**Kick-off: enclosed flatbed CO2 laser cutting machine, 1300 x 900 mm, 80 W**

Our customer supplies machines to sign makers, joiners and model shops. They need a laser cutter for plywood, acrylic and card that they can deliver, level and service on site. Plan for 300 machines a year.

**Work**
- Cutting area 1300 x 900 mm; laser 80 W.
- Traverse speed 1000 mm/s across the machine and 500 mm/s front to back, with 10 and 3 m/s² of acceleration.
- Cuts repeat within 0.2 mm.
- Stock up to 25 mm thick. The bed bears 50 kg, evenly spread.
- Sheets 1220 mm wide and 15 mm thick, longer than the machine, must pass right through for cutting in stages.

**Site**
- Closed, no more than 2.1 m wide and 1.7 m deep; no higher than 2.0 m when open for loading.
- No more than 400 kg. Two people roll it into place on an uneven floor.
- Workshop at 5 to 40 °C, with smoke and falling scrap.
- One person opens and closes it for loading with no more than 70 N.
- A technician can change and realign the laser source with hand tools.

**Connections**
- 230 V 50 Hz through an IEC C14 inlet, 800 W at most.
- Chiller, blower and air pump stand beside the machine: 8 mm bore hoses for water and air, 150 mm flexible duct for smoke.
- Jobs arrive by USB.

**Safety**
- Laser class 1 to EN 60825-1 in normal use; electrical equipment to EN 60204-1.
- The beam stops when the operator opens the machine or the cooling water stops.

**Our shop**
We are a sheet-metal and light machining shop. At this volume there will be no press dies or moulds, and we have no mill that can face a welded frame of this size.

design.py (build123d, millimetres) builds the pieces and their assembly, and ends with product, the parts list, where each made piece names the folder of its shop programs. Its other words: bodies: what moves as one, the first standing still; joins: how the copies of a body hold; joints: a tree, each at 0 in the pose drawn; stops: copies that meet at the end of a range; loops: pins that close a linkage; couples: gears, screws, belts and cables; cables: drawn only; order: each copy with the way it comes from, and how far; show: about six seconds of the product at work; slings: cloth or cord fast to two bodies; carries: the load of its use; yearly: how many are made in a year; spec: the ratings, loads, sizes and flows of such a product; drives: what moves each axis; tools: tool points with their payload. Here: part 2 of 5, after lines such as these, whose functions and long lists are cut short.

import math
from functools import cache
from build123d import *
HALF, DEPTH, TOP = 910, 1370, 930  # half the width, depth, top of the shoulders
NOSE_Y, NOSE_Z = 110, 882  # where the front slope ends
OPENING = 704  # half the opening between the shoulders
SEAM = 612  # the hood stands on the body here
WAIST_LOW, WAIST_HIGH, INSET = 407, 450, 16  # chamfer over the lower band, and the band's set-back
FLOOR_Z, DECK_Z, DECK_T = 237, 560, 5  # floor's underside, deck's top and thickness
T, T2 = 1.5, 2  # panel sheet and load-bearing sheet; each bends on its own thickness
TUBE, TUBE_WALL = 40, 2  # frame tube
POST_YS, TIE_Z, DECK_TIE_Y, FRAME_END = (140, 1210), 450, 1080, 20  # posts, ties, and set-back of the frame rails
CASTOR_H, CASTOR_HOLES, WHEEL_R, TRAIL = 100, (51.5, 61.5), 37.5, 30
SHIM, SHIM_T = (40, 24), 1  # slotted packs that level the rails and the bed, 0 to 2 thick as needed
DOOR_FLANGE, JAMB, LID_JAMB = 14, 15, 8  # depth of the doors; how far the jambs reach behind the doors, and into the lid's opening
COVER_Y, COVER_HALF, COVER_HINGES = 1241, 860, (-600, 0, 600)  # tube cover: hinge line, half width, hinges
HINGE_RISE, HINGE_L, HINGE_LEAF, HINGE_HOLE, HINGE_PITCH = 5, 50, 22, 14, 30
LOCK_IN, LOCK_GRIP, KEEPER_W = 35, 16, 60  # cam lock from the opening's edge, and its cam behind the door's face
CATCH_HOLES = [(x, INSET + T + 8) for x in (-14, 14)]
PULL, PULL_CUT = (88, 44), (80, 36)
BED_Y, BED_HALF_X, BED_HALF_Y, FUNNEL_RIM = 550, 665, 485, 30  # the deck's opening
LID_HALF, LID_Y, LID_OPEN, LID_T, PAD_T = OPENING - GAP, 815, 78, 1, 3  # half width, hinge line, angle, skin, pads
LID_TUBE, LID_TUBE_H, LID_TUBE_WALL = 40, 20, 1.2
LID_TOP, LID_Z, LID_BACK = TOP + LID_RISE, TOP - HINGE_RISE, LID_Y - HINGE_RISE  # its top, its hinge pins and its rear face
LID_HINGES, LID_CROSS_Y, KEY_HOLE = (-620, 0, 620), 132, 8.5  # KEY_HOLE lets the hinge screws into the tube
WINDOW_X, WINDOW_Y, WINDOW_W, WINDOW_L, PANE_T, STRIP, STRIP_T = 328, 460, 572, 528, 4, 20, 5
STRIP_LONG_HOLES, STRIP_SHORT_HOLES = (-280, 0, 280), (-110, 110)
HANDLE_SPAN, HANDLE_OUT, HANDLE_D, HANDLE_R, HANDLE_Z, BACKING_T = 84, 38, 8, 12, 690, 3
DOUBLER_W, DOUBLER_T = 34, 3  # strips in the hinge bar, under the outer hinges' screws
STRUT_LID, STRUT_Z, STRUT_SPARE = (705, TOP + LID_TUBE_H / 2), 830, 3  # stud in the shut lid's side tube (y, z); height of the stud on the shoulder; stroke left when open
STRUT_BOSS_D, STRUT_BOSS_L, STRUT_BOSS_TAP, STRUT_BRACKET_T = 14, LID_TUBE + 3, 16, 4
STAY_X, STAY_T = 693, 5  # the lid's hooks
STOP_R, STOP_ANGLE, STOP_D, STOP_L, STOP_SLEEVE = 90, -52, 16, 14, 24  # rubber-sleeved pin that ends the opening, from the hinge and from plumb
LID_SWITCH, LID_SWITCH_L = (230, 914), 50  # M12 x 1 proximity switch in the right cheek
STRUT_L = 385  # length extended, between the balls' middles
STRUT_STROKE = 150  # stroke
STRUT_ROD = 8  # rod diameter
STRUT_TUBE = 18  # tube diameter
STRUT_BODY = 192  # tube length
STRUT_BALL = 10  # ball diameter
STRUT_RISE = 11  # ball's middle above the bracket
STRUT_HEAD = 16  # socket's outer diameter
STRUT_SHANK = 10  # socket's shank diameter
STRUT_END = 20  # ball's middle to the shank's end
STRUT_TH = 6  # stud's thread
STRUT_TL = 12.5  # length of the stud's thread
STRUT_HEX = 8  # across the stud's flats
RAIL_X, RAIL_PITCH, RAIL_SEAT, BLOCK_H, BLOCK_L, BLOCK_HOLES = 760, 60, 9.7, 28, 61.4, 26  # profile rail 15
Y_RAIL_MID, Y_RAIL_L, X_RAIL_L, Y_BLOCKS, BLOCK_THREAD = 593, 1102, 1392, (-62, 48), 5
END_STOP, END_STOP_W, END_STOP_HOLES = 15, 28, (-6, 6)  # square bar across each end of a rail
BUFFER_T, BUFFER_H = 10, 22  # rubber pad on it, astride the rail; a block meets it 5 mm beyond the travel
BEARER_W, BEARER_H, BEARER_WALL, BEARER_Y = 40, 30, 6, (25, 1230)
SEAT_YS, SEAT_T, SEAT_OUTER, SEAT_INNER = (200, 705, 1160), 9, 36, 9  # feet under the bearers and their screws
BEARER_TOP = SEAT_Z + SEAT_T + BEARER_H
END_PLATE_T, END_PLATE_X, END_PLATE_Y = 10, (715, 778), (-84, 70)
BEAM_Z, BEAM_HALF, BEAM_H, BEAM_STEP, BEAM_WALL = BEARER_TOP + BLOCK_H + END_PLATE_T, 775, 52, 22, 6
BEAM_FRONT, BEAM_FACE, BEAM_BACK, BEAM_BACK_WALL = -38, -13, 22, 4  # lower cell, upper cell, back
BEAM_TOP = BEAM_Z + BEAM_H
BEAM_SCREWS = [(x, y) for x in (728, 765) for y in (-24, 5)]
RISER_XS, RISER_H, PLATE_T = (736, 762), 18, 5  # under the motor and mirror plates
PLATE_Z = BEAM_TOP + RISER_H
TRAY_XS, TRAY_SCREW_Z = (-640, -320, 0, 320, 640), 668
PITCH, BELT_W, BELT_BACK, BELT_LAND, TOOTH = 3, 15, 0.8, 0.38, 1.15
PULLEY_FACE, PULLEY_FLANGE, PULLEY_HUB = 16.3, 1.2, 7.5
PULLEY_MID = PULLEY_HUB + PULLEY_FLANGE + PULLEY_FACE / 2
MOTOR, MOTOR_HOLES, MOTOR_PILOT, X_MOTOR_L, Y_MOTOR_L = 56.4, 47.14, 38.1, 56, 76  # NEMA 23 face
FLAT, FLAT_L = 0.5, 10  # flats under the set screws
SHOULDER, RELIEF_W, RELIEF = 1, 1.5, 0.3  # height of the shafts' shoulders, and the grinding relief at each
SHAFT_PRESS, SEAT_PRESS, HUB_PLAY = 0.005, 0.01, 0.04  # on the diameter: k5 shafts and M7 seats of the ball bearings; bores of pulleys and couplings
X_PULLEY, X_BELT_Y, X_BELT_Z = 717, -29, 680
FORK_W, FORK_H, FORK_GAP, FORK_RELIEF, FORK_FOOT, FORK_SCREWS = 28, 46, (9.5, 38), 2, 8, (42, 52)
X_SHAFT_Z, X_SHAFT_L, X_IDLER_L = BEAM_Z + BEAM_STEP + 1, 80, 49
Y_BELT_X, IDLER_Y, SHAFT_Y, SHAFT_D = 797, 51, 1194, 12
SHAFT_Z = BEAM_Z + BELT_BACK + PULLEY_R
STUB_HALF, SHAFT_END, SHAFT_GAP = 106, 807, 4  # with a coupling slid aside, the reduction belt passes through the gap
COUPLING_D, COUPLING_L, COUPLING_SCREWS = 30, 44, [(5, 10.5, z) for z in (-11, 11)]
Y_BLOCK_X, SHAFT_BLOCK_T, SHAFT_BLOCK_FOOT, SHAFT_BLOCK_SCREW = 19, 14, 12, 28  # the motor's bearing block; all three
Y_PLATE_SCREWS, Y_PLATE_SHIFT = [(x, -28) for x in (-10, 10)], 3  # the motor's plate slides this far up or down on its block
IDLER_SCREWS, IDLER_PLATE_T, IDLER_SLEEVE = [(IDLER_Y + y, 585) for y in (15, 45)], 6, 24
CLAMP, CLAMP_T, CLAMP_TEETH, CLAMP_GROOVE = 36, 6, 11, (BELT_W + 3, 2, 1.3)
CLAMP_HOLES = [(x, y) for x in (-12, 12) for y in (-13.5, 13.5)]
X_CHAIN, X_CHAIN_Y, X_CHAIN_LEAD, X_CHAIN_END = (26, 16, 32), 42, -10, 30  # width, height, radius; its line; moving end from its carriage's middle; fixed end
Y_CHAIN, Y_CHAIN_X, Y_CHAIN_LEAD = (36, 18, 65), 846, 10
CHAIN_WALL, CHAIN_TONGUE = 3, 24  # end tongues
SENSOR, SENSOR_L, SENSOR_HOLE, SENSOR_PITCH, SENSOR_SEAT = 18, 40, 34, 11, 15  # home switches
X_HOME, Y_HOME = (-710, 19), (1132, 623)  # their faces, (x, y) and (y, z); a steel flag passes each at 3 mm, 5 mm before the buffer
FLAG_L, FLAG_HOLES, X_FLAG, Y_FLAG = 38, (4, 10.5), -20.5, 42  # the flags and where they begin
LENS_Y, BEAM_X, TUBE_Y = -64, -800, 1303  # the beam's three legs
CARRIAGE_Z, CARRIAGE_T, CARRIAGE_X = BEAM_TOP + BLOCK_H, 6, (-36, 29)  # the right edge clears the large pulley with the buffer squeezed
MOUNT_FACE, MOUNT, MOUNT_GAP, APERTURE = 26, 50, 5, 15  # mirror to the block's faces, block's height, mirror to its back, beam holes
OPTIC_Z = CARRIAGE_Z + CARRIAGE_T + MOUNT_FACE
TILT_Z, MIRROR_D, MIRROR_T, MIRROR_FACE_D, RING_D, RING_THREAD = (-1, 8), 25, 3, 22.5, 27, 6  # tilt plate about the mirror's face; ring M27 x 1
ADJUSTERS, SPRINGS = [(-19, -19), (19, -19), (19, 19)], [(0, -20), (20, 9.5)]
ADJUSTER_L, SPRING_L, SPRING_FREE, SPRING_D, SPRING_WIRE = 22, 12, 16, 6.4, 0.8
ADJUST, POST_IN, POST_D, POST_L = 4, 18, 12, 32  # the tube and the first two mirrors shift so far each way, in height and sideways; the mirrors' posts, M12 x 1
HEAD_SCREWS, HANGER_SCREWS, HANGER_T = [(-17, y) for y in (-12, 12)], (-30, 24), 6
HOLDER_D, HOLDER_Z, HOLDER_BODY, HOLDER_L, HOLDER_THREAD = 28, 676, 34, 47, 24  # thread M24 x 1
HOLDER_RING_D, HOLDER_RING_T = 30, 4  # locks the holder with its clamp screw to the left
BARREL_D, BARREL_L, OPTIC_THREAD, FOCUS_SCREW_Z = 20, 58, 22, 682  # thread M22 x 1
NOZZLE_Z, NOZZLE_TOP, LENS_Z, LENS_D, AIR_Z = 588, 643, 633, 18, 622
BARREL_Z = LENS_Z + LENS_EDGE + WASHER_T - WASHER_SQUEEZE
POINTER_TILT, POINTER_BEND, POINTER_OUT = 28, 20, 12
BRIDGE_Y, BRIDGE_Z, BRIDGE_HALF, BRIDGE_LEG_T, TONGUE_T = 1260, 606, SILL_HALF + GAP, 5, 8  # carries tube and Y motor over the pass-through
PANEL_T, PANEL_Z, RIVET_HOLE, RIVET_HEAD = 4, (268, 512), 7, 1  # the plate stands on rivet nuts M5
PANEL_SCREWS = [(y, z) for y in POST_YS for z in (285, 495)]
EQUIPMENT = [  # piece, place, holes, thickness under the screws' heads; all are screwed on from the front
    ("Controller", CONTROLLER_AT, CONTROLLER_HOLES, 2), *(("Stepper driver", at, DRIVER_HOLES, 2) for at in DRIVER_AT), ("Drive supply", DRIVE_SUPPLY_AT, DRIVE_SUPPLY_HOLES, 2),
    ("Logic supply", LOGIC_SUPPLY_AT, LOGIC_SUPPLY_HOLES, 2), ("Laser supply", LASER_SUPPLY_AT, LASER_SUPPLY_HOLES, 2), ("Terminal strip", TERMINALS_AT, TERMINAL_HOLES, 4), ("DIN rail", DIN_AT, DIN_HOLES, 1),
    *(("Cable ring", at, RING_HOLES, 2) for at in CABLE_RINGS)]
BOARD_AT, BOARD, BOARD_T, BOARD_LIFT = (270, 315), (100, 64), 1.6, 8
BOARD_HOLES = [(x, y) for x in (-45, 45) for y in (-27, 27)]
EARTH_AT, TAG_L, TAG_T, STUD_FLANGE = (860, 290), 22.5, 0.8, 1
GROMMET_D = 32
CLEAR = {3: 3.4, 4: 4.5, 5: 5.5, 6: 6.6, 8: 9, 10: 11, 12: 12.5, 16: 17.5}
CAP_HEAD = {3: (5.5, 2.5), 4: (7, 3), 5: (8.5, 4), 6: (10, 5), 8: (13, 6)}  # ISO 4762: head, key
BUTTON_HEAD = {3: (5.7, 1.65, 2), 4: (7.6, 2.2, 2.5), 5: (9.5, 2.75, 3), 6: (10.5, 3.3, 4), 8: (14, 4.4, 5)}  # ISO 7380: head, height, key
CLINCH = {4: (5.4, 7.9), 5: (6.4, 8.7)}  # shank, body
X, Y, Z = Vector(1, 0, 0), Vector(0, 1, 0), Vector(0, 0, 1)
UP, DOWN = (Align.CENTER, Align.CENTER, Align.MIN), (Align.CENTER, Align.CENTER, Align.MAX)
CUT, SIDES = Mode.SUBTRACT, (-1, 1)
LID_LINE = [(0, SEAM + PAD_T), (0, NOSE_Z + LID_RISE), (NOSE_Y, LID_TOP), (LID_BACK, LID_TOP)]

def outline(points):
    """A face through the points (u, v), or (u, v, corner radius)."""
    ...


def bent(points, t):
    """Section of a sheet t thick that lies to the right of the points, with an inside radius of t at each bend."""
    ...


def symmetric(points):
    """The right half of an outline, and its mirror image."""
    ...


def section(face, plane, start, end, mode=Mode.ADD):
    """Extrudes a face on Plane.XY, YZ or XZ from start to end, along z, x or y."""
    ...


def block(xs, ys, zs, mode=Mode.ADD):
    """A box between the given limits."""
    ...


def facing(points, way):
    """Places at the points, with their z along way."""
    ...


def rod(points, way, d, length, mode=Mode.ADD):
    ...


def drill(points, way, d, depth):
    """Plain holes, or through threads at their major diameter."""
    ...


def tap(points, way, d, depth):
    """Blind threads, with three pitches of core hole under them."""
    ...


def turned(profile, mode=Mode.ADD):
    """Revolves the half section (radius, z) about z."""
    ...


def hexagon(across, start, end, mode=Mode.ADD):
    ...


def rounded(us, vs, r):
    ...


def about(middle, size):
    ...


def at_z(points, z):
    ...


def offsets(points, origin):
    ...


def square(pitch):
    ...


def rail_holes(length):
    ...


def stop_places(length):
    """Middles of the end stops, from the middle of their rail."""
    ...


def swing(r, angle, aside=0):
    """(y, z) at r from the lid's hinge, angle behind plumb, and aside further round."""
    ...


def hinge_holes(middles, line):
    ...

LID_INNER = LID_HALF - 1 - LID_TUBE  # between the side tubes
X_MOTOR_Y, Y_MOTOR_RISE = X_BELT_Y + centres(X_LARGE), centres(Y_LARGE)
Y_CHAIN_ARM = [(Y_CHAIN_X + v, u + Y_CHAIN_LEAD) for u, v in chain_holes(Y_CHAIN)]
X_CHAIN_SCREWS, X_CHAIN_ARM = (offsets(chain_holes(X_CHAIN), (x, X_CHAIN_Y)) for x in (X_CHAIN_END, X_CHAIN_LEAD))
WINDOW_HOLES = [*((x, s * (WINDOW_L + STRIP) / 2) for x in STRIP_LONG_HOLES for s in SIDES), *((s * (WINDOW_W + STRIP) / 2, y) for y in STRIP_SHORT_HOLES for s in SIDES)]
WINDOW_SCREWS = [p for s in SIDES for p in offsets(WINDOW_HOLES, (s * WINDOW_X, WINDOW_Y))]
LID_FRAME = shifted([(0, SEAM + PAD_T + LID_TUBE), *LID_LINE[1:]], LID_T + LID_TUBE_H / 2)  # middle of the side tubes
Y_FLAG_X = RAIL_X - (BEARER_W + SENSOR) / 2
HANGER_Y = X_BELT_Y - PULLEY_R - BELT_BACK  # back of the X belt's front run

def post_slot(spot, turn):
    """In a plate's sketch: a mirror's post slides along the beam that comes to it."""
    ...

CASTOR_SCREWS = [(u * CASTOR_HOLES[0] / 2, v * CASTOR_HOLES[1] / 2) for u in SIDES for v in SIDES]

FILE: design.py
@cache
def make_cover_jamb():
    """Welded inside a shoulder, behind the gap at the tube cover's end."""
    with BuildPart() as jamb:
        section(bent([(COVER_Y + 7, TOP - T), (DEPTH - T, TOP - T), (DEPTH - T, SEAM + 5)], T), Plane.YZ, -JAMB, JAMB)
    return jamb.part


@cache
def make_keeper():
    """About the lock's axis: the door shuts on its flat, and the cam rides on its leg."""
    with BuildPart() as keeper:
        section(bent([(22, -LOCK_GRIP), (22, -T), (LOCK_IN + 22, -T)], T), Plane.YZ, *about(0, KEEPER_W))
    return keeper.part


# ---------------------------------------------------------------- lid

def lid_tube(length, start=0.0, end=0.0):
    """40 x 20 tube along x from 0, its ends bevelled by start and end degrees toward its outer face."""
    wall, h = LID_TUBE_WALL, LID_TUBE_H
    a, b = h * math.tan(math.radians(start)), h * math.tan(math.radians(end))
    section(rounded(about(0, LID_TUBE), about(0, h), 2 * wall), Plane.YZ, -h, length + h)
    section(rounded(about(0, LID_TUBE - 2 * wall), about(0, h - 2 * wall), wall), Plane.YZ, -h, length + h, CUT)
    section(outline([(a, -h), (length - b, -h), (length + b, h), (-a, h)]), Plane.XZ, -LID_TUBE, LID_TUBE, Mode.INTERSECT)


NOSE_ANGLE = math.degrees(math.atan2(TOP - NOSE_Z, NOSE_Y))
LID_TUBES = {  # length, and the bevel at each end
    "stile": (math.dist(*LID_FRAME[0:2]) - 0.5, 0, (90 - NOSE_ANGLE) / 2),
    "slope": (math.dist(*LID_FRAME[1:3]) - 0.5, (90 - NOSE_ANGLE) / 2, NOSE_ANGLE / 2),
    "side": (math.dist(*LID_FRAME[2:4]), NOSE_ANGLE / 2, 0),
    "cross": (2 * LID_INNER, 0, 0),
    "edge": (2 * (LID_INNER + LID_TUBE), 0, 0),
    "centre": (LID_BACK - LID_TUBE - LID_CROSS_Y - LID_TUBE / 2, 0, 0),
}


@cache
def make_lid_stile():
    with BuildPart() as tube:
        lid_tube(*LID_TUBES["stile"])
    return tube.part


@cache
def make_lid_slope():
    with BuildPart() as tube:
        lid_tube(*LID_TUBES["slope"])
    return tube.part


@cache
def make_lid_side():
    with BuildPart() as tube:
        lid_tube(*LID_TUBES["side"])
        drill([(LID_TUBES["side"][0] / 2, 0, -LID_TUBE_H / 2)], Z, 3.4, LID_TUBE_WALL)  # vent
        drill([(STRUT_LID[0] - LID_FRAME[2][0], -LID_TUBE / 2, 0)], Y, STRUT_BOSS_D, LID_TUBE)
    return tube.part


STRUT_BOSS_R = STRUT_BOSS_D / 2 - 0.1


@cache
def make_strut_boss():
    """Welded through the side tube; the ball stud seats on its top."""
    with BuildPart() as boss:
        turned([(0, 0), (STRUT_BOSS_R, 0), (STRUT_BOSS_R, STRUT_BOSS_L - 0.5), (STRUT_BOSS_R - 0.5, STRUT_BOSS_L), (0, STRUT_BOSS_L)])
        tap([(0, 0, STRUT_BOSS_L)], -Z, STRUT_TH, STRUT_BOSS_TAP)
    return boss.part


@cache
def make_lid_cross_bar():
    with BuildPart() as tube:
        lid_tube(*LID_TUBES["cross"])
        drill([(LID_INNER / 2, 0, -LID_TUBE_H / 2)], Z, 3.4, LID_TUBE_WALL)  # vent
    return tube.part


@cache
def make_lid_hinge_bar():
    with BuildPart() as tube:
        lid_tube(*LID_TUBES["cross"])
        screws = hinge_holes([LID_INNER + x for x in LID_HINGES], LID_TUBE / 2 + HINGE_RISE - HINGE_HOLE)
        drill(at_z(screws, -LID_TUBE_H / 2), Z, CLEAR[4], LID_TUBE_WALL)
        drill(at_z(screws, LID_TUBE_H / 2), -Z, KEY_HOLE, LID_TUBE_WALL)
    return tube.part


@cache
def make_hinge_doubler():
    """Lies in the mouth of the hinge bar, and spreads the screws' pull to the tube's sides."""
    with BuildPart() as strip:
        section(rounded(about(0, 2 * (LID_INNER - LID_HINGES[-1])), about(0, DOUBLER_W), 1), Plane.XY, 0, DOUBLER_T)
        drill(at_z(hinge_holes([0], LID_TUBE / 2 + HINGE_RISE - HINGE_HOLE), 0), Z, CLEAR[4], DOUBLER_T)
    return strip.part


@cache
def make_lid_edge_bar():
    with BuildPart() as tube:
        lid_tube(*LID_TUBES["edge"])
    return tube.part


@cache
def make_lid_centre_bar():
    with BuildPart() as tube:
        lid_tube(*LID_TUBES["centre"])
        drill([(LID_TUBE, 0, -LID_TUBE_H / 2)], Z, 3.4, LID_TUBE_WALL)  # vent
    return tube.part


@cache
def make_hood_bar():
    with BuildPart() as tube:
        lid_tube(2 * OPENING)
    return tube.part


@cache
def make_bed_bar():
    with BuildPart() as tube:
        lid_tube(2 * BED_HALF_X)
    return tube.part


@cache
def make_lid_skin():
    with BuildPart() as skin:
        section(bent(LID_LINE, LID_T), Plane.YZ, -LID_HALF, LID_HALF)
        with BuildSketch(Plane.XY.offset(LID_TOP)):
            with Locations(*[(s * WINDOW_X, WINDOW_Y) for s in SIDES]):
                RectangleRounded(WINDOW_W, WINDOW_L, 4)
        extrude(amount=-LID_T, mode=CUT)
        drill(at_z(WINDOW_SCREWS, LID_TOP), -Z, CLEAR[4], LID_T)
        drill(at_z(hinge_holes(LID_HINGES, LID_Y - HINGE_HOLE), LID_TOP), -Z, KEY_HOLE, LID_T)
        drill([(s * HANDLE_SPAN / 2, 0, HANDLE_Z) for s in SIDES], Y, CLEAR[4], LID_T)
    return skin.part


@cache
def make_window():
    with BuildPart() as pane:
        with BuildSketch():
            RectangleRounded(WINDOW_W + 2 * STRIP, WINDOW_L + 2 * STRIP, 4)
            with Locations(*WINDOW_HOLES):
                Circle(CLEAR[5] / 2, mode=CUT)  # wide, for the acrylic's growth
        extrude(amount=PANE_T)
    return pane.part


def window_strip(length, holes):
    section(rounded(about(0, length), about(0, STRIP), 1), Plane.XY, 0, STRIP_T)
    drill([(x, 0, 0) for x in holes], Z, 4, STRIP_T)


@cache
def make_window_strip_long():
    with BuildPart() as strip:
        window_strip(WINDOW_W + 2 * STRIP, STRIP_LONG_HOLES)
    return strip.part


@cache
def make_window_strip_short():
    with BuildPart() as strip:
        window_strip(WINDOW_L - 1, STRIP_SHORT_HOLES)
    return strip.part


@cache
def make_handle_plate():
    """Leads the hand's force past the skin, into the edge bar."""
    half = HANDLE_Z - SEAM - PAD_T - LID_TUBE
    with BuildPart() as plate:
        section(rounded(about(0, HANDLE_SPAN + 46), (-half, 16), 3), Plane.XY, 0, BACKING_T)
        drill([(s * HANDLE_SPAN / 2, 0, 0) for s in SIDES], Z, CLEAR[4], BACKING_T)
    return plate.part


@cache
def make_lid_flag():
    with BuildPart() as flag:
        section(rounded(about(LID_SWITCH[0], 30), (LID_SWITCH[1] - 6, TOP), 1), Plane.YZ, 0, BACKING_T)
    return flag.part


@cache
def make_lid_stay():
    """A hook that swings up against the stop pin's sleeve."""
    hook, pin, inner = STOP_ANGLE + LID_OPEN, STOP_SLEEVE / 2, 44
    rim, heel = STOP_R - pin, pin + 18
    with BuildPart() as stay:
        section(outline([(LID_Y - STOP_R - 10, TOP), (*swing(rim, -74), 20), (*swing(rim, -40), 40), (*swing(rim, -4), 30), (*swing(rim - 6, hook, pin), 3), (*swing(STOP_R + 10, hook, pin), 3),
                         (*swing(STOP_R + 10, hook, heel), 8), (*swing(inner - 6, hook, heel), 8), (*swing(inner, 0), 20), (*swing(inner, -50), 20), (LID_Y - LID_TUBE, TOP)]), Plane.YZ, 0, STAY_T)
    return stay.part


STOP_PIN_SECTION = [(8 / 2, 0), (STOP_D / 2, 0), (STOP_D / 2, STOP_L - 1), (STOP_D / 2 - 1, STOP_L), (8 / 2, STOP_L)]  # tapped M8


@cache
def make_stop_pin():
    with BuildPart() as pin:
        turned(STOP_PIN_SECTION)
    return pin.part


@cache
def make_lid_pad():
    with BuildPart() as pad:
        section(rounded(about(0, 34), about(0, 18), 2), Plane.XY, 0, PAD_T)
    return pad.part


@cache
def make_handle():
    half = HANDLE_SPAN / 2
    with BuildPart() as handle:
        with BuildLine(Plane.XZ):
            FilletPolyline((-half, 0), (-half, HANDLE_OUT), (half, HANDLE_OUT), (half, 0), radius=HANDLE_R)
        with BuildSketch():
            with Locations((-half, 0)):
                Circle(HANDLE_D / 2)
        sweep()
        tap([(s * half, 0, 0) for s in SIDES], Z, 4, 9)
    return handle.part


# ---------------------------------------------------------------- Y axis

BEARER_SECTION = [[(u * w / 2, v * h / 2) for u, v in ((-1, -1), (1, -1), (1, 1), (-1, 1))] for w, h in ((BEARER_W, BEARER_H), (BEARER_W - 2 * BEARER_WALL, BEARER_H - 2 * BEARER_WALL))]


@cache
def make_rail_bearer():
    middle, top = BEARER_TOP - BEARER_H / 2, BEARER_H / 2
    with BuildPart() as bar:
        section(outline(BEARER_SECTION[0]), Plane.XZ, *BEARER_Y)
        section(outline(BEARER_SECTION[1]), Plane.XZ, *BEARER_Y, CUT)
        drill([(s * SEAT_INNER, y, -top) for y in SEAT_YS for s in SIDES], Z, 5, BEARER_WALL)
        drill([(0, SHAFT_Y + s * SHAFT_BLOCK_SCREW, top) for s in SIDES], -Z, 5, BEARER_WALL)
        drill([(0, Y_RAIL_MID + y, top) for y in rail_holes(Y_RAIL_L)], -Z, 4, BEARER_WALL)
        drill([(x, Y_RAIL_MID + y, top) for y in stop_places(Y_RAIL_L) for x in END_STOP_HOLES], -Z, 5, BEARER_WALL)
        for s in SIDES:
            drill([(s * BEARER_W / 2, y, z - middle) for y, z in IDLER_SCREWS], X * -s, 5, BEARER_WALL)
        drill([(-BEARER_W / 2, Y_HOME[0] + s * SENSOR_PITCH / 2, Y_HOME[1] - SENSOR_HOLE - middle) for s in SIDES], X, 3, BEARER_WALL)
    return bar.part


@cache
def make_end_stop():
    with BuildPart() as stop:
        Box(END_STOP, END_STOP_W, END_STOP, align=UP)
        drill([(0, y, 0) for y in END_STOP_HOLES], Z, CLEAR[5], END_STOP)
    return stop.part


@cache
def make_buffer():
    """In its end stop's axes, on the face toward -x."""
    half, slot = END_STOP_W / 2, 15.5  # over a profile rail 15
    with BuildPart() as pad:
        section(outline(symmetric([(slot / 2, slot, 0.5), (slot / 2, 0), (half, 0), (half, BUFFER_H, 3)])), Plane.YZ, -END_STOP / 2 - BUFFER_T, -END_STOP / 2)
    return pad.part


@cache
def make_rail_seat():
    with BuildPart() as seat:
        with BuildSketch():
            RectangleRounded(2 * SEAT_OUTER + 24, 40, 10)
        extrude(amount=SEAT_T)
        with Locations(*[(s * SEAT_OUTER, 0, SEAT_T) for s in SIDES]):
            Hole(CLEAR[5] / 2)
        with Locations(*facing([(s * SEAT_INNER, 0, 0) for s in SIDES], -Z)):
            CounterBoreHole(CLEAR[5] / 2, 5, 5.5)
    return seat.part


SEAT_D, SEAT_DEPTH, SHOULDER_D = 28 - SEAT_PRESS, 8, 24  # 6001 bearing
MOTOR_BLOCK_Z = BRIDGE_Z + SHIM_T


def bearing_block(stands_on):
    """About the shaft, which runs along z; it stands toward -y. Seat for a 6001 bearing."""
    base, foot, r = stands_on - SHAFT_Z, SHAFT_BLOCK_SCREW + 6, 19
    section(outline(symmetric([(foot, base), (foot, base + SHAFT_BLOCK_FOOT), (r, base + SHAFT_BLOCK_FOOT, 4.5), (r, r, r)])), Plane.XY, *about(0, SHAFT_BLOCK_T))
    with Locations((0, 0, SHAFT_BLOCK_T / 2)):
        CounterBoreHole(SHOULDER_D / 2, SEAT_D / 2, SEAT_DEPTH)
    drill([(s * SHAFT_BLOCK_SCREW, base, 0) for s in SIDES], Y, CLEAR[5], SHAFT_BLOCK_FOOT)


@cache
def make_bearing_block():
    with BuildPart() as housing:
        bearing_block(BEARER_TOP)
    return housing.part


@cache
def make_motor_block():
    with BuildPart() as housing:
        bearing_block(MOTOR_BLOCK_Z)
        with BuildSketch():
            with Locations(*Y_PLATE_SCREWS):
                SlotCenterToCenter(2 * Y_PLATE_SHIFT, CLEAR[5], rotation=90)  # slots tension the belt; the screws' heads face away from the large pulley
        extrude(amount=SHAFT_BLOCK_T / 2, both=True, mode=CUT)
    return housing.part


def journal(d, length):
    """Half section from a shaft's end to its shoulder."""
    r = (d + SHAFT_PRESS) / 2
    return [(r - 0.5, 0), (r, 0.5), (r, length - RELIEF_W), (d / 2 - RELIEF, length - RELIEF_W), (d / 2 - RELIEF, length), (d / 2 + SHOULDER, length)]


def flatted_shaft(d, length, journals, flats):
    """Along z from 0, with a ground journal at one end or both, and a flat toward +x at each set screw."""
    far = journal(d, journals[1]) if journals[1] else [(d / 2 + SHOULDER, 0)]
    turned([(0, 0), *journal(d, journals[0]), *((r, length - z) for r, z in far[::-1]), (0, length)])
    with Locations(*[(d - FLAT, 0, z) for z in flats]):
        Box(d, d, FLAT_L, mode=CUT)


Y_PULLEY_X = Y_BLOCK_X - SHAFT_BLOCK_T / 2 - PLATE_T - 1 - 2 * PULLEY_MID  # hub face of the large pulley
BEARING_FACE, COUPLED = SEAT_DEPTH - SHAFT_BLOCK_T / 2, COUPLING_L / 2  # a 6001's seated face from its block's middle; journals in the couplings
X_HUB_Z, X_SMALL_FLAT = PLATE_Z + PLATE_T + 1 - X_SHAFT_Z, X_BELT_Z + PULLEY_MID - PULLEY_HUB / 2 - X_SHAFT_Z
SHAFTS = {  # diameter, length, journals, flats
    "cross": (SHAFT_D, SHAFT_END - STUB_HALF - SHAFT_GAP, (COUPLED, SHAFT_END - RAIL_X + BEARING_FACE), (Y_BELT_X - PULLEY_MID + PULLEY_HUB / 2 - STUB_HALF - SHAFT_GAP,)),
    "stub": (SHAFT_D, 2 * STUB_HALF, (STUB_HALF + Y_BLOCK_X + BEARING_FACE, COUPLED), (STUB_HALF + Y_PULLEY_X + PULLEY_HUB / 2,)),
    "drive": (8, X_SHAFT_L, (FORK_H, X_SHAFT_L - X_HUB_Z), (X_SMALL_FLAT, X_HUB_Z + FLAT_L / 2 + 0.5)),
    "idler": (8, X_IDLER_L, (FORK_H, 0), (X_SMALL_FLAT,)),
}


@cache
def make_cross_shaft():
    with BuildPart() as shaft:
        flatted_shaft(*SHAFTS["cross"])
    return shaft.part


@cache
def make_stub_shaft():
    with BuildPart() as shaft:
        flatted_shaft(*SHAFTS["stub"])
    return shaft.part


def motor_seat(x, y):
    """NEMA 23 pilot and threads in a motor plate."""
    drill([(x, y, 0)], Z, MOTOR_PILOT + 0.2, PLATE_T)
    drill(at_z(offsets(square(MOTOR_HOLES), (x, y)), 0), Z, 5, PLATE_T)


@cache
def make_y_motor_plate():
    with BuildPart() as plate:
        with BuildSketch():
            add(outline(symmetric([(20, -39, 4), (20, 50, 10), (32, 68, 10), (32, Y_MOTOR_RISE + 32, 6)])))
            SlotOverall(24, 18, rotation=90, mode=CUT)
        extrude(amount=PLATE_T)
        drill(at_z(Y_PLATE_SCREWS, 0), Z, 5, PLATE_T)
        motor_seat(0, Y_MOTOR_RISE)
    return plate.part


@cache
def make_idler_plate():
    with BuildPart() as plate:
        with BuildSketch(Plane.YZ):
            add(outline([(IDLER_Y - 14, 575, 4), (IDLER_Y + 60, 575, 4), (IDLER_Y + 60, 600, 6), (IDLER_Y + 12, SHAFT_Z + 13, 10), (IDLER_Y - 14, SHAFT_Z + 13, 10)]))
            with Locations(*IDLER_SCREWS):
                SlotOverall(CLEAR[5] + 10, CLEAR[5], mode=CUT)  # slots tension the belt
        extrude(amount=IDLER_PLATE_T)
        drill([(0, IDLER_Y, SHAFT_Z)], X, 6, IDLER_PLATE_T)
    return plate.part


def belt_clamp(hole):
    """Grooved face on z = 0; the belt runs along x."""
    section(rounded(about(0, CLAMP), about(0, CLAMP), 3), Plane.XY, 0, CLAMP_T)
    with BuildSketch() as grooves:
        with GridLocations(PITCH, 1, CLAMP_TEETH, 1):
            SlotOverall(*CLAMP_GROOVE[:2], rotation=90)
    extrude(grooves.sketch, CLAMP_GROOVE[2], mode=CUT)
    drill(at_z(CLAMP_HOLES, 0), Z, hole, CLAMP_T)


@cache
def make_y_belt_clamp():
    with BuildPart() as clamp:
        belt_clamp(CLEAR[3])
    return clamp.part


# ---------------------------------------------------------------- gantry

def end_plate():
    (x0, x1), (y0, y1), tongue = END_PLATE_X, END_PLATE_Y, Y_BELT_X + CLAMP / 2
    section(outline([(x0, y0, 6), (x1, y0, 3), (x1, -22, 5), (tongue, -22, 3), (tongue, 22, 3), (x1, 22, 5), (x1, y1, 3), (x0, y1, 6)]), Plane.XY, -END_PLATE_T, 0)
    drill(at_z([p for y in Y_BLOCKS for p in offsets(square(BLOCK_HOLES), (RAIL_X, y))], 0), -Z, CLEAR[4], END_PLATE_T)
    drill([(Y_BELT_X + v, u, 0) for u, v in CLAMP_HOLES], -Z, 3, END_PLATE_T)
    with Locations(*facing(at_z(BEAM_SCREWS, -END_PLATE_T), -Z)):
        CounterBoreHole(CLEAR[4] / 2, 4, 4.5)


@cache
def make_end_plate_right():
    with BuildPart() as plate:
        end_plate()
        drill([(Y_FLAG_X, Y_FLAG + y, 0) for y in FLAG_HOLES], -Z, 3, END_PLATE_T)
    return plate.part


@cache
def make_end_plate_left():
    with BuildPart() as plate:
        end_plate()
        mirror(about=Plane.YZ, mode=Mode.REPLACE)
    return plate.part


@cache
def make_home_flag():
    with BuildPart() as flag:
        section(rounded((0, FLAG_L), about(0, SENSOR), 1), Plane.XY, 0, T2)
        drill([(x, 0, 0) for x in FLAG_HOLES], Z, CLEAR[3], T2)
    return flag.part


BEAM_SECTION = [  # outline, lower cell, upper cell
    [(BEAM_FRONT, 0), (BEAM_BACK, 0), (BEAM_BACK, BEAM_H, 10), (BEAM_FACE, BEAM_H), (BEAM_FACE, BEAM_STEP), (BEAM_FRONT, BEAM_STEP)],
    [(BEAM_FRONT + 3, BEAM_WALL), (BEAM_FACE, BEAM_WALL), (BEAM_FACE, BEAM_STEP - BEAM_WALL), (BEAM_FRONT + 3, BEAM_STEP - BEAM_WALL)],
    [(BEAM_FACE + 3, BEAM_WALL), (BEAM_BACK - BEAM_BACK_WALL, BEAM_WALL), (BEAM_BACK - BEAM_BACK_WALL, BEAM_H - BEAM_WALL, 5), (BEAM_FACE + 3, BEAM_H - BEAM_WALL)],
]


@cache
def make_gantry_beam():
    with BuildPart() as beam:
        with BuildSketch(Plane.YZ):
            add(outline(BEAM_SECTION[0]))
            for cell in BEAM_SECTION[1:]:
                add(outline(cell), mode=CUT)
        extrude(amount=BEAM_HALF, both=True)
        drill([(x, 0, BEAM_H) for x in (*rail_holes(X_RAIL_L), *(s * x for x in RISER_XS for s in SIDES))], -Z, 4, BEAM_WALL)
        drill([(x, y, BEAM_H) for x in stop_places(X_RAIL_L) for y in END_STOP_HOLES], -Z, 5, BEAM_WALL)
        drill([(s * (X_PULLEY + x), X_BELT_Y, BEAM_STEP) for x in FORK_SCREWS for s in SIDES], -Z, 4, BEAM_WALL)
        drill([(s * x, y, 0) for x, y in BEAM_SCREWS for s in SIDES], Z, 4, BEAM_WALL)
        drill([(x, BEAM_BACK, TRAY_SCREW_Z - BEAM_Z) for x in TRAY_XS], -Y, 4, BEAM_BACK_WALL)
    return beam.part


FORK_BORE, FORK_SLOT = 16 - SEAT_PRESS, (FORK_SCREWS[0] - 2.5, FORK_SCREWS[1] + 2.5)


@cache
def make_pulley_fork():
    """About the pulley's shaft, standing on the beam's step. Seats for two F688 bearings."""
    (low, high), nose, back, heel = FORK_GAP, -14, 32, FORK_SCREWS[1] + 10
    with BuildPart() as fork:
        section(outline([(nose, FORK_RELIEF), (13, FORK_RELIEF, 8), (19, 0), (heel, 0), (heel, FORK_FOOT), (back, FORK_FOOT, 4.5), (back, FORK_H, 3), (nose, FORK_H),
                         (nose, high), (17, high, 4.5), (17, low, 4.5), (nose, low)]), Plane.XZ, *about(0, FORK_W))
        drill([(0, 0, 0)], Z, FORK_BORE, FORK_H)
        with BuildSketch():
            with Locations((sum(FORK_SLOT) / 2, 0)):
                SlotCenterToCenter(FORK_SLOT[1] - FORK_SLOT[0], CLEAR[4])  # the slot tensions the belt
        extrude(amount=FORK_FOOT, mode=CUT)
    return fork.part


@cache
def make_x_drive_shaft():
    with BuildPart() as shaft:
        flatted_shaft(*SHAFTS["drive"])
    return shaft.part


@cache
def make_x_idler_shaft():
    with BuildPart() as shaft:
        flatted_shaft(*SHAFTS["idler"])
    return shaft.part


RISER_SIZE = (RISER_XS[1] - RISER_XS[0] + 22, 22)


@cache
def make_plate_riser():
    with BuildPart() as riser:
        Box(*RISER_SIZE, RISER_H)
        drill([(x - sum(RISER_XS) / 2, 0, RISER_H / 2) for x in RISER_XS], -Z, CLEAR[4], RISER_H)
    return riser.part


@cache
def make_x_motor_plate():
    left, right, arm, back = X_PULLEY - 32, X_PULLEY + 32, Y_CHAIN_X + Y_CHAIN[0] / 2 + 3, Y_CHAIN_LEAD + CHAIN_TONGUE + 2
    with BuildPart() as plate:
        with BuildSketch():
            add(outline([(X_PULLEY + 6, -12, 3), (right + 35, -12, 10), (arm, Y_CHAIN_LEAD, 3), (arm, back, 3), (right + 22, back, 10), (right, 60, 10), (right, X_MOTOR_Y + 32, 6), (left + 2, X_MOTOR_Y + 32, 6),
                         (left + 2, 62, 6), (X_PULLEY + 6, 24, 10)]))
            with Locations(*[(x, 0) for x in RISER_XS]):
                SlotOverall(CLEAR[4] + 6, CLEAR[4], rotation=90, mode=CUT)  # slots tension the belt
        extrude(amount=PLATE_T)
        motor_seat(X_PULLEY, X_MOTOR_Y)
        drill(at_z(Y_CHAIN_ARM, 0), Z, 3, PLATE_T)
    return plate.part


X_HOME_SCREWS = [(X_HOME[0] + s * SENSOR_PITCH / 2, X_HOME[1] - SENSOR_HOLE) for s in SIDES]
MIRROR_2_POST = (BEAM_X + POST_IN / math.sqrt(2), LENS_Y + POST_IN / math.sqrt(2))

@cache
def make_mirror_plate():
    (x, y), edge, front = MIRROR_2_POST, X_HOME[0] + SENSOR / 2, X_HOME[1] - SENSOR_L
    with BuildPart() as plate:
        with BuildSketch():
            add(outline([(edge, 12, 3), (-RISER_XS[1] - 10, 12, 3), (-RISER_XS[1] - 10, -10, 6), (x - 16, y + 18, 8), (x - 16, y - 20, 10), (x + 14, y - 20, 10),
                         (-RISER_XS[0] - 6, front, 10), (edge, front, 2)]))
            post_slot(MIRROR_2_POST, 90)
        extrude(amount=PLATE_T)
        drill([(-x, 0, 0) for x in RISER_XS], Z, CLEAR[4], PLATE_T)
        drill(at_z(X_HOME_SCREWS, 0), Z, 3, PLATE_T)
    return plate.part


@cache
def make_chain_tray():
    back = X_CHAIN_Y + X_CHAIN[0] / 2 + 5
    with BuildPart() as tray:
        section(bent([(BEAM_BACK, TRAY_SCREW_Z - 8), (BEAM_BACK, BEAM_TOP), (back, BEAM_TOP), (back, BEAM_TOP + 13)], T2), Plane.YZ, -700, 680)
        drill([(x, BEAM_BACK, TRAY_SCREW_Z) for x in TRAY_XS], Y, CLEAR[4], T2)
        drill(at_z(X_CHAIN_SCREWS, BEAM_TOP), -Z, CLEAR[3], T2)
    return tray.part


# ---------------------------------------------------------------- head

@cache
def make_carriage_plate():
    (left, right), nose = CARRIAGE_X, LENS_Y - 24
    with BuildPart() as plate:
        section(outline([(right, nose, 8), (right, BEAM_BACK, 2), (left, BEAM_BACK, 2), (left, LENS_Y + 6, 8), (left + 10, nose, 8)]), Plane.XY, 0, CARRIAGE_T)
        drill(at_z([*square(BLOCK_HOLES), *offsets(HEAD_SCREWS, (0, LENS_Y))], 0), Z, CLEAR[4], CARRIAGE_T)
        drill([(x, HANGER_Y - HANGER_T / 2, 0) for x in HANGER_SCREWS], Z, CLEAR[3], CARRIAGE_T)
        drill([(0, LENS_Y, 0)], Z, HOLDER_THREAD, CARRIAGE_T)
        tap([(X_FLAG - x, BEAM_BACK, CARRIAGE_T / 2) for x in FLAG_HOLES], -Y, 3, 7)
    return plate.part


@cache
def make_belt_hanger():
    """About the belt's middle; y is up and the belt lies on z = 0."""
    top = CARRIAGE_Z - X_BELT_Z
    left, right = ([(s * CLAMP / 2, -CLAMP / 2, 3), (s * CLAMP / 2, 12, 8), (x + s * 5, top - 16, 4), (x + s * 5, top)] for s, x in zip(SIDES, HANGER_SCREWS))
    with BuildPart() as hanger:
        section(outline(right + left[::-1]), Plane.XY, 0, HANGER_T)
        drill(at_z(CLAMP_HOLES, 0), Z, CLEAR[3], HANGER_T)
        tap([(x, top, HANGER_T / 2) for x in HANGER_SCREWS], -Y, 3, 8)
    return hanger.part


@cache
def make_x_belt_clamp():
    with BuildPart() as clamp:
        belt_clamp(3)
    return clamp.part


X_CHAIN_TOP = BEAM_TOP + X_CHAIN[1] + 2 * X_CHAIN[2]


@cache
def make_chain_bracket():
    low = CARRIAGE_Z + CARRIAGE_T
    with BuildPart() as bracket:
        section(bent([(4, low + T2), (BEAM_BACK + 1, low + T2), (BEAM_BACK + 1, X_CHAIN_TOP + T2), (X_CHAIN_Y + 16, X_CHAIN_TOP + T2)], T2), Plane.YZ, -20, 20)
        drill([(s * BLOCK_HOLES / 2, BLOCK_HOLES / 2, low) for s in SIDES], Z, CLEAR[4], T2)
        drill(at_z(X_CHAIN_ARM, X_CHAIN_TOP), Z, CLEAR[3], T2)
    return bracket.part


HOLDER_NECK = HOLDER_THREAD / 2 - 0.7
LENS_HOLDER = [(BARREL_D / 2 + 0.5, 0), (HOLDER_D / 2 - 0.5, 0), (HOLDER_D / 2, 0.5), (HOLDER_D / 2, HOLDER_BODY), (HOLDER_NECK, HOLDER_BODY), (HOLDER_NECK, HOLDER_BODY + 1.5),
               (HOLDER_THREAD / 2, HOLDER_BODY + 1.5), (HOLDER_THREAD / 2, HOLDER_L - 0.7), (HOLDER_NECK, HOLDER_L), (BARREL_D / 2, HOLDER_L), (BARREL_D / 2, 0.5)]


@cache
def make_lens_holder():
    with BuildPart() as holder:
        turned(LENS_HOLDER)
        drill([(-HOLDER_D / 2, 0, FOCUS_SCREW_Z - HOLDER_Z)], X, 4, HOLDER_D / 2)
    return holder.part


@cache
def make_holder_ring():
    with BuildPart() as ring:
        Cylinder(HOLDER_RING_D / 2, HOLDER_RING_T, align=UP)
        Hole(HOLDER_THREAD / 2)
    return ring.part


COLLAR, BARREL_R = NOZZLE_TOP + T - BARREL_Z, BARREL_D / 2 - 0.02  # the collar from the barrel's end, which presses the lens washer
LENS_BARREL = [(7.5, 0), (OPTIC_THREAD / 2 - 0.7, 0), (OPTIC_THREAD / 2, 0.7), (OPTIC_THREAD / 2, COLLAR - 2), (OPTIC_THREAD / 2 - 1, COLLAR - 2), (OPTIC_THREAD / 2 - 1, COLLAR),
               (HOLDER_D / 2, COLLAR), (HOLDER_D / 2, COLLAR + 4), (BARREL_R, COLLAR + 4), (BARREL_R, BARREL_L - 0.5), (BARREL_R - 0.5, BARREL_L), (7.5, BARREL_L)]
FOCUS = (math.floor(HOLDER_Z - BARREL_Z - BARREL_L) - 1, HOLDER_Z - BARREL_Z - COLLAR - 4)  # down and out between two blades, to clean the lens; up to the collar


@cache
def make_lens_barrel():
    """Round, so that it is clamped with the air elbow to the front, wherever the nozzle's thread ends."""
    with BuildPart() as barrel:
        turned(LENS_BARREL)
    return barrel.part


NOZZLE_H, LENS_SEAT = NOZZLE_TOP - NOZZLE_Z, LENS_Z - NOZZLE_Z
NOZZLE_OUTSIDE = [(3, 0), (HOLDER_D / 2, 26), (HOLDER_D / 2, NOZZLE_H - 0.5), (HOLDER_D / 2 - 0.5, NOZZLE_H)]
NOZZLE_DRILLS = ((15, 28), (10, 12), (6, 3), (2.5, -1))  # steps down to an orifice 2 long: diameter, and how far down it is full


@cache
def make_nozzle():
    with BuildPart() as nozzle:
        turned([(0, 0), *NOZZLE_OUTSIDE, (OPTIC_THREAD / 2, NOZZLE_H), (OPTIC_THREAD / 2, LENS_SEAT + 2), (LENS_D / 2 + 0.1, LENS_SEAT + 2), (LENS_D / 2 + 0.1, LENS_SEAT), (0, LENS_SEAT)])
        for d, low in NOZZLE_DRILLS:
            turned([(0, low - d / 2 / math.tan(math.radians(59))), (d / 2, low), (d / 2, NOZZLE_H), (0, NOZZLE_H)], CUT)
        drill([(0, -HOLDER_D / 2, AIR_Z - NOZZLE_Z)], Y, 5, HOLDER_D / 2)
    return nozzle.part


POINTER = Pos(POINTER_BEND, 0, T) * Rot(0, POINTER_TILT, 0) * Pos(POINTER_OUT, 0, 0)  # it aims at the focus


@cache
def make_pointer_bracket():
    tip = (POINTER * Pos(9, 0, 0)).position
    with BuildPart() as bracket:
        section(bent([(0, T), (POINTER_BEND, T), (tip.X, tip.Z)], T), Plane.XZ, -8, 8)
        rod([(0, 0, 0)], Z, HOLDER_D + 2, T)
        drill([(0, 0, 0)], Z, OPTIC_THREAD + 0.3, T)
        with Locations(POINTER):
            Cylinder(8.3 / 2, T, align=DOWN, mode=CUT)
    return bracket.part


# ---------------------------------------------------------------- mirror mounts: the mirror's face is the origin, its back is +z

APEX = MOUNT_FACE * math.sqrt(2)
MIRROR_BLOCK_SECTION = [(-30, -MOUNT_GAP), (-30, 30 - APEX), (0, -APEX), (30, 30 - APEX), (30, -MOUNT_GAP)]
BEAM_IN, BEAM_OUT = Vector(-1, 0, -1).normalized(), Vector(1, 0, -1).normalized()


@cache
def make_mirror_block():
    with BuildPart() as prism:
        section(outline(MIRROR_BLOCK_SECTION), Plane.XZ, *about(0, MOUNT))
        for way in (BEAM_IN, BEAM_OUT):
            drill([way * MOUNT_FACE], -way, APERTURE, MOUNT_FACE + 2)
        tap(at_z(SPRINGS, -MOUNT_GAP), -Z, 4, 6.5)
        tap([BEAM_OUT * MOUNT_FACE - BEAM_IN * u + Y * v for u, v in HEAD_SCREWS], -BEAM_OUT, 4, 7)
        tap([(0, MOUNT / 2, -POST_IN)], -Y, 6, 10)
    return prism.part


@cache
def make_tilt_plate():
    low, high = TILT_Z
    with BuildPart() as plate:
        section(rounded(about(0, MOUNT), about(0, MOUNT), 3), Plane.XY, low, high)
        drill([(0, 0, high)], -Z, MIRROR_FACE_D, high - low)
        drill([(0, 0, high)], -Z, RING_D - 1, high)
        drill([(0, 0, high)], -Z, RING_D, RING_THREAD)
        drill(at_z(ADJUSTERS, high), -Z, 4, high - low)
        drill(at_z(SPRINGS, high), -Z, CLEAR[4], high - low)
    return plate.part


RING_H, RING_BORE, RING_SLOT = TILT_Z[1] - MIRROR_T, 18, (1.5, 1.5)
MIRROR_RING = [(RING_BORE / 2, 0), (RING_D / 2 - 0.7, 0), (RING_D / 2, 0.7), (RING_D / 2, RING_H - 0.7), (RING_D / 2 - 0.7, RING_H), (RING_BORE / 2, RING_H)]


@cache
def make_mirror_ring():
    r = RING_D / 2
    with BuildPart() as ring:
        turned(MIRROR_RING)
        block((-r, r), about(0, RING_SLOT[0]), (RING_H - RING_SLOT[1], RING_H), CUT)
    return ring.part


ADJUSTER = [(0, 0), (1.3, 0), (2, 0.7), (2, ADJUSTER_L - 1.5), (1.5, ADJUSTER_L - 1.5), (1.5, ADJUSTER_L), (4.5, ADJUSTER_L), (4.5, ADJUSTER_L + 9), (0, ADJUSTER_L + 9)]


@cache
def make_adjuster():
    with BuildPart() as screw:
        turned(ADJUSTER)
    return screw.part


@cache
def make_mirror_spring():
    with BuildPart() as spring:
        Cylinder(SPRING_D / 2, SPRING_L, align=UP)
        Cylinder(SPRING_D / 2 - SPRING_WIRE, SPRING_L, align=UP, mode=CUT)
    return spring.part


POST_Z = OPTIC_Z - MOUNT / 2 - POST_L
MIRROR_POST = [(CLEAR[6] / 2, 0), (POST_D / 2 - 0.7, 0), (POST_D / 2, 0.7), (POST_D / 2, POST_L), (CLEAR[6] / 2, POST_L)]


@cache
def make_mirror_post():
    """Threaded from end to end; two nuts set its height and clamp it in a slot."""
    with BuildPart() as post:
        turned(MIRROR_POST)
    return post.part


# ---------------------------------------------------------------- electrics

@cache
def make_electrical_plate():
    with BuildPart() as plate:
        section(rounded((POST_YS[0] - TUBE / 2, POST_YS[1] + TUBE / 2), PANEL_Z, 4), Plane.XY, -PANEL_T, 0)
        drill(at_z(PANEL_SCREWS, 0), -Z, CLEAR[5], PANEL_T)
        drill(at_z([*(p for _, at, holes, _ in EQUIPMENT for p in offsets(holes, at)), EARTH_AT], 0), -Z, 4, PANEL_T)
        drill(at_z(offsets(BOARD_HOLES, BOARD_AT), 0), -Z, 3, PANEL_T)
    return plate.part


@cache
def make_interlock_board():
    with BuildPart() as board:
        with BuildSketch():
            Rectangle(*BOARD)
            with Locations(*BOARD_HOLES):
                Circle(3.2 / 2, mode=CUT)
        extrude(amount=BOARD_T)
    return board.part


# ---------------------------------------------------------------- bought: fasteners

def shank(d, length):
    turned([(0, -length), (0.38 * d, -length), (d / 2, 0.12 * d - length), (d / 2, 0), (0, 0)])


@cache
def make_cap_screw(d, length):
    head, key = CAP_HEAD[d]
    with BuildPart() as screw:
        shank(d, length)
        turned([(0, 0), (head / 2, 0), (head / 2, 0.9 * d), (head / 2 - 0.1 * d, d), (0, d)])
        hexagon(key, 0.45 * d, d, CUT)
    return screw.part


@cache
def make_button_screw(d, length):
    head, high, key = BUTTON_HEAD[d]
    with BuildPart() as screw:
        shank(d, length)
        turned([(0, 0), (head / 2, 0), (head / 2, 0.15 * high), (0.4 * head, 0.7 * high), (0.24 * head, high), (0, high)])
        hexagon(key, 0.4 * high, high, CUT)
    return screw.part


@cache
def make_hex_bolt():
    with BuildPart() as bolt:
        shank(10, 12)
        hexagon(16, 0, 6.4)
    return bolt.part


@cache
def make_set_screw():
    with BuildPart() as screw:
        shank(4, 5)
        hexagon(2, -1.5, 0, CUT)
    return screw.part


@cache
def make_nut(d, across, high):
    with BuildPart() as nut:
        hexagon(across, 0, high)
        Hole(d / 2)
    return nut.part


@cache
def make_ring(bore, outside, high):
    """Washers, liners and plain sleeves."""
    with BuildPart() as ring:
        Cylinder(outside / 2, high, align=UP)
        Hole(bore / 2)
    return ring.part


@cache
def make_clinch_nut(d):
    stem, body = CLINCH[d]
    with BuildPart() as nut:
        turned([(d / 2, -0.9), (stem / 2, -0.9), (stem / 2, 0), (body / 2, 0), (body / 2, 2), (d / 2, 2)])
    return nut.part


@cache
def make_rivet_nut():
    """M5, drawn before its neck folds up behind the wall."""
    body, long, threaded = 6.9, 13, 5.5
    with BuildPart() as nut:
        Cylinder(10 / 2, RIVET_HEAD, align=UP)
        Cylinder(body / 2, long - RIVET_HEAD, align=DOWN)
        chamfer(nut.faces().sort_by(Axis.Z)[0].edges(), 0.4)
        with Locations((0, 0, (RIVET_HEAD - long) / 2 - 0.3)):
            with PolarLocations(body / 2, 24):  # straight knurl
                Box(0.3, 0.06 * body, long - RIVET_HEAD - 0.6, mode=CUT)
        Cylinder(5 / 2, 3 * long, mode=CUT)
        with Locations((0, 0, RIVET_HEAD - long + threaded)):
            Cylinder(5.6 / 2, long, align=UP, mode=CUT)
    return nut.part


@cache
def make_earth_stud():  # ISO 13918 PT, M4 x 10
    with BuildPart() as stud:
        turned([(0, 0), (2.75, 0), (2.75, STUD_FLANGE), (2, STUD_FLANGE), (2, 9.6), (1.6, 10), (0, 10)])
    return stud.part


@cache
def make_earth_tag():
    """Crimp ring terminal; the wire leaves along x."""
    with BuildPart() as tag:
        Cylinder(8.5 / 2, TAG_T, align=UP)
        block((0, 12), about(0, 4), (0, TAG_T))
        rod([(10, 0, 2.5)], X, 4.9, TAG_L - 10)
        Hole(4.3 / 2)
    return tag.part


@cache
def make_e_clip():
    with BuildPart() as clip:
        Cylinder(9 / 2, 0.7, align=UP)
        Hole(2)
        block((-1.67, 1.67), (-5, 0), (0, 1), CUT)
    return clip.part


@cache
def make_standoff():
    with BuildPart() as standoff:
        hexagon(5.5, 0, BOARD_LIFT)
        shank(3, 6)
        drill([(0, 0, BOARD_LIFT)], -Z, 3, 6)
    return standoff.part


# ---------------------------------------------------------------- bought: cabinet fittings

@cache
def make_castor_fork(trail):
    """A swivel castor's wheel trails toward +y; a fixed one has no trail."""
    with BuildPart() as fork:
        section(rounded(about(0, 67), about(0, 77), 6), Plane.XY, CASTOR_H - 2.5, CASTOR_H)
        drill(at_z(CASTOR_SCREWS, CASTOR_H), -Z, 8.2, 2.5)
        rod([(0, 0, CASTOR_H - 2.5)], -Z, 50, 11.5)
        for s in SIDES:
            section(outline([(-16, 88), (16, 88), (trail + 11, 26, 8), (trail - 11, 26, 8)]), Plane.YZ, *about(s * 17.5, 2.5))
        rod([(-19, trail, WHEEL_R)], X, 8, 38)
    return fork.part


@cache
def make_castor_wheel():
    with BuildPart() as wheel:
        turned([(4.05, -16), (9, -16), (9, -6), (28, -6), (28, -12.5), (WHEEL_R, -12.5, 6), (WHEEL_R, 12.5, 6), (28, 12.5), (28, 6), (9, 6), (9, 16), (4.05, 16)])
    return wheel.part


@cache
def make_levelling_foot():
    with BuildPart() as foot:
        turned([(0, 0), (40, 0), (40, 5.2), (16, 22), (10, 26), (8, 35), (8, 135), (0, 135)])
        hexagon(24, 26, 35)
    return foot.part


@cache
def make_pull():
    (w, h), deep = (v / 2 - 0.05 for v in PULL_CUT), 14
    with BuildPart() as pull:
        section(rounded(about(0, PULL[0]), about(0, PULL[1]), 3), Plane.XY, 0, 2)
        section(rounded((-w, w), (-h, h), 2), Plane.XY, -deep, 0)
        section(outline(symmetric([(h, -T - 4), (h + 0.55, -T - 0.6), (h + 0.55, -T - 0.05)])), Plane.YZ, -8, 8)  # barbs
        section(rounded((T - w, w - T), (T - h, h - T), 2), Plane.XY, T - deep, 2, CUT)
        block((-w, w), (h - 9, h), (0, 2))  # finger lip
    return pull.part


@cache
def make_magnetic_catch():
    with BuildPart() as catch:
        block(about(0, 40), (INSET + T, INSET + T + 15), (-12, 0))
        drill(at_z(CATCH_HOLES, 0), -Z, 3, 8)
    return catch.part


def hinge_leaf(way):
    block(about(0, HINGE_L), (way * (HINGE_RISE + 0.3), way * HINGE_LEAF), (-HINGE_RISE, 0))
    drill(at_z(hinge_holes([0], way * HINGE_HOLE), 0), -Z, 4, HINGE_RISE)


def knuckle(start, end, way):
    rod([(start, 0, 0)], X, 2 * HINGE_RISE, end - start)
    block((start, end), (0, way * HINGE_HOLE / 2), (-HINGE_RISE, 0))


@cache
def make_hinge_leaf():
    """The fixed half, with the pin along x."""
    with BuildPart() as leaf:
        hinge_leaf(1)
        knuckle(-HINGE_L / 2, -9, 1)
        knuckle(9, HINGE_L / 2, 1)
        rod([(-10, 0, 0)], X, 4, 20)
    return leaf.part


@cache
def make_hinge_flap():
    with BuildPart() as flap:
        hinge_leaf(-1)
        knuckle(-8.9, 8.9, -1)
        drill([(-10, 0, 0)], X, 4.1, 20)
    return flap.part


@cache
def make_lock_barrel():
    with BuildPart() as barrel:
        turned([(6.55, 1 - LOCK_GRIP), (9.5, 1 - LOCK_GRIP), (9.5, 0), (11.5, 0), (11.5, 1.5), (10.5, 2.5), (6.55, 2.5)])
        for s in SIDES:
            block((s * 8, s * 10), (-10, 10), (-LOCK_GRIP, 0), CUT)
    return barrel.part


@cache
def make_lock_plug():
    with BuildPart() as plug:
        rod([(0, 0, 2.5)], -Z, 13, LOCK_GRIP + 2.5)
        block(about(0, 7), about(0, 7), (-LOCK_GRIP - 1.9, -LOCK_GRIP))
        block(about(0, 1.8), about(0, 7.5), (-6, 2.5), CUT)
        drill([(0, 0, -LOCK_GRIP - 2)], Z, 4, 8)
    return plug.part


@cache
def make_lock_cam():
    with BuildPart() as cam:
        section(rounded(about(0, 16), (-8, LOCK_IN - 3), 7), Plane.XY, -LOCK_GRIP - 2, -LOCK_GRIP)
        with Locations((0, 0, -LOCK_GRIP - 1)):
            Box(7.05, 7.05, 2, mode=CUT)
    return cam.part


def ball_socket(x, way):
    """A gas spring's socket at x, its shank pointing along way."""
    with BuildPart() as socket:
        rod([(x, 0, STRUT_RISE - 0.3 * STRUT_BALL)], Z, STRUT_HEAD, STRUT_BALL)
        fillet(socket.faces().sort_by(Axis.Z)[-1].edges(), 0.15 * STRUT_BALL)
        rod([(x + way * 0.4 * STRUT_HEAD, 0, STRUT_RISE)], X * way, STRUT_SHANK, STRUT_END - 0.4 * STRUT_HEAD)
        with Locations((x, 0, STRUT_RISE)):
            Sphere(STRUT_BALL / 2 + 0.1, mode=CUT)
    return socket.part


@cache
def make_strut_stud():
    with BuildPart() as stud:
        hexagon(STRUT_HEX, 0, 0.35 * STRUT_RISE)
        Cylinder(0.27 * STRUT_BALL, STRUT_RISE, align=UP)
        Cylinder(STRUT_TH / 2, STRUT_TL, align=DOWN)
        with Locations((0, 0, STRUT_RISE)):
            Sphere(STRUT_BALL / 2)
    return stud.part


@cache
def make_strut_tube():
    with BuildPart() as tube:
        rod([(STRUT_END, 0, STRUT_RISE)], X, STRUT_TUBE, STRUT_BODY)
        fillet(tube.faces().sort_by(Axis.X)[0].edges(), 0.2 * STRUT_TUBE)
        fillet(tube.faces().sort_by(Axis.X)[-1].edges(), 0.1 * STRUT_TUBE)
        with Locations(*facing([(STRUT_END + STRUT_BODY - 0.6 * STRUT_TUBE, 0, STRUT_RISE)], X)):
            Torus(STRUT_TUBE / 2 + 0.6, 1.2, mode=CUT)  # the groove rolled in to hold the rod's guide
        drill([(STRUT_END + STRUT_BODY, 0, STRUT_RISE)], -X, STRUT_ROD + 0.2, STRUT_BODY - 6)
        add(ball_socket(0, 1))
    return tube.part


@cache
def make_strut_rod():
    with BuildPart() as piston:
        rod([(STRUT_L - STRUT_END, 0, STRUT_RISE)], -X, STRUT_ROD, STRUT_L - 2 * STRUT_END - 8 - STRUT_STROKE)  # pushed in, it stops short of the tube's end
        add(ball_socket(STRUT_L, -1))
    return piston.part


@cache
def make_rubber_foot():
    with BuildPart() as foot:
        Cone(8.4, 10, 2 * HINGE_RISE, align=DOWN)
    return foot.part


@cache
def make_grommet():
    r = GROMMET_D / 2
    with BuildPart() as grommet:
        turned([(r - 3, -DECK_T - 2), (r + 2, -DECK_T - 2), (r + 2, -DECK_T), (r, -DECK_T), (r, 0), (r + 2, 0), (r + 2, 2), (r - 3, 2)])
    return grommet.part


# ---------------------------------------------------------------- bought: guides and drives

def rail_section(play):
    w, neck, h = 7.5 + play, 5.5 + play, 15
    return outline(symmetric([(w, 0), (w, 6.8), (neck, 8.7), (neck, 10.2), (w, 12), (w, h - 0.8 + play), (w - 0.8, h + play)]))


@cache
def make_rail(length):
    with BuildPart() as rail:
        section(rail_section(0), Plane.YZ, *about(0, length))
        with Locations(*[(x, 0, 15) for x in rail_holes(length)]):
            CounterBoreHole(4.5 / 2, 7.5 / 2, 15 - RAIL_SEAT, 15)
    return rail.part


@cache
def make_rail_block():
    with BuildPart() as carriage:
        block(about(0, 39.4), about(0, 34), (4.3, BLOCK_H))
        block(about(0, BLOCK_L), about(0, 33), (4.3, BLOCK_H - 1.2))  # end caps with wipers
        section(rail_section(0.05), Plane.YZ, *about(0, BLOCK_L), CUT)
        drill(at_z(square(BLOCK_HOLES), BLOCK_H), -Z, 4, BLOCK_THREAD)
    return carriage.part


@cache
def make_stepper(length):
    with BuildPart() as case:
        Box(MOTOR, MOTOR, length, align=DOWN)
        chamfer(case.edges().filter_by(Axis.Z), 4)
        for x, y in square(MOTOR - 4.5):  # room for the screw heads
            section(rounded(about(x, 14.4), about(y, 14.4), 4.8), Plane.XY, -length, -5, CUT)
        rod([(0, 0, 0)], Z, MOTOR_PILOT, 1.6)
        drill(at_z(square(MOTOR_HOLES), 0), -Z, 5.1, 5)
        drill([(0, 0, 1.6)], -Z, 8.1, length - 4)
        drill([(0, 0, -10)], -Z, 36.4, length - 24)
    return case.part


@cache
def make_stepper_rotor(length):
    with BuildPart() as rotor:
        turned([(0, 6 - length), (4, 6 - length), (4, 14.2 - length), (18, 14.2 - length), (18, -10.2), (4, -10.2), (4, 20.5), (3.5, 21), (0, 21)])
        block((4 - FLAT, 5), (-4, 4), (6, 21), CUT)
    return rotor.part
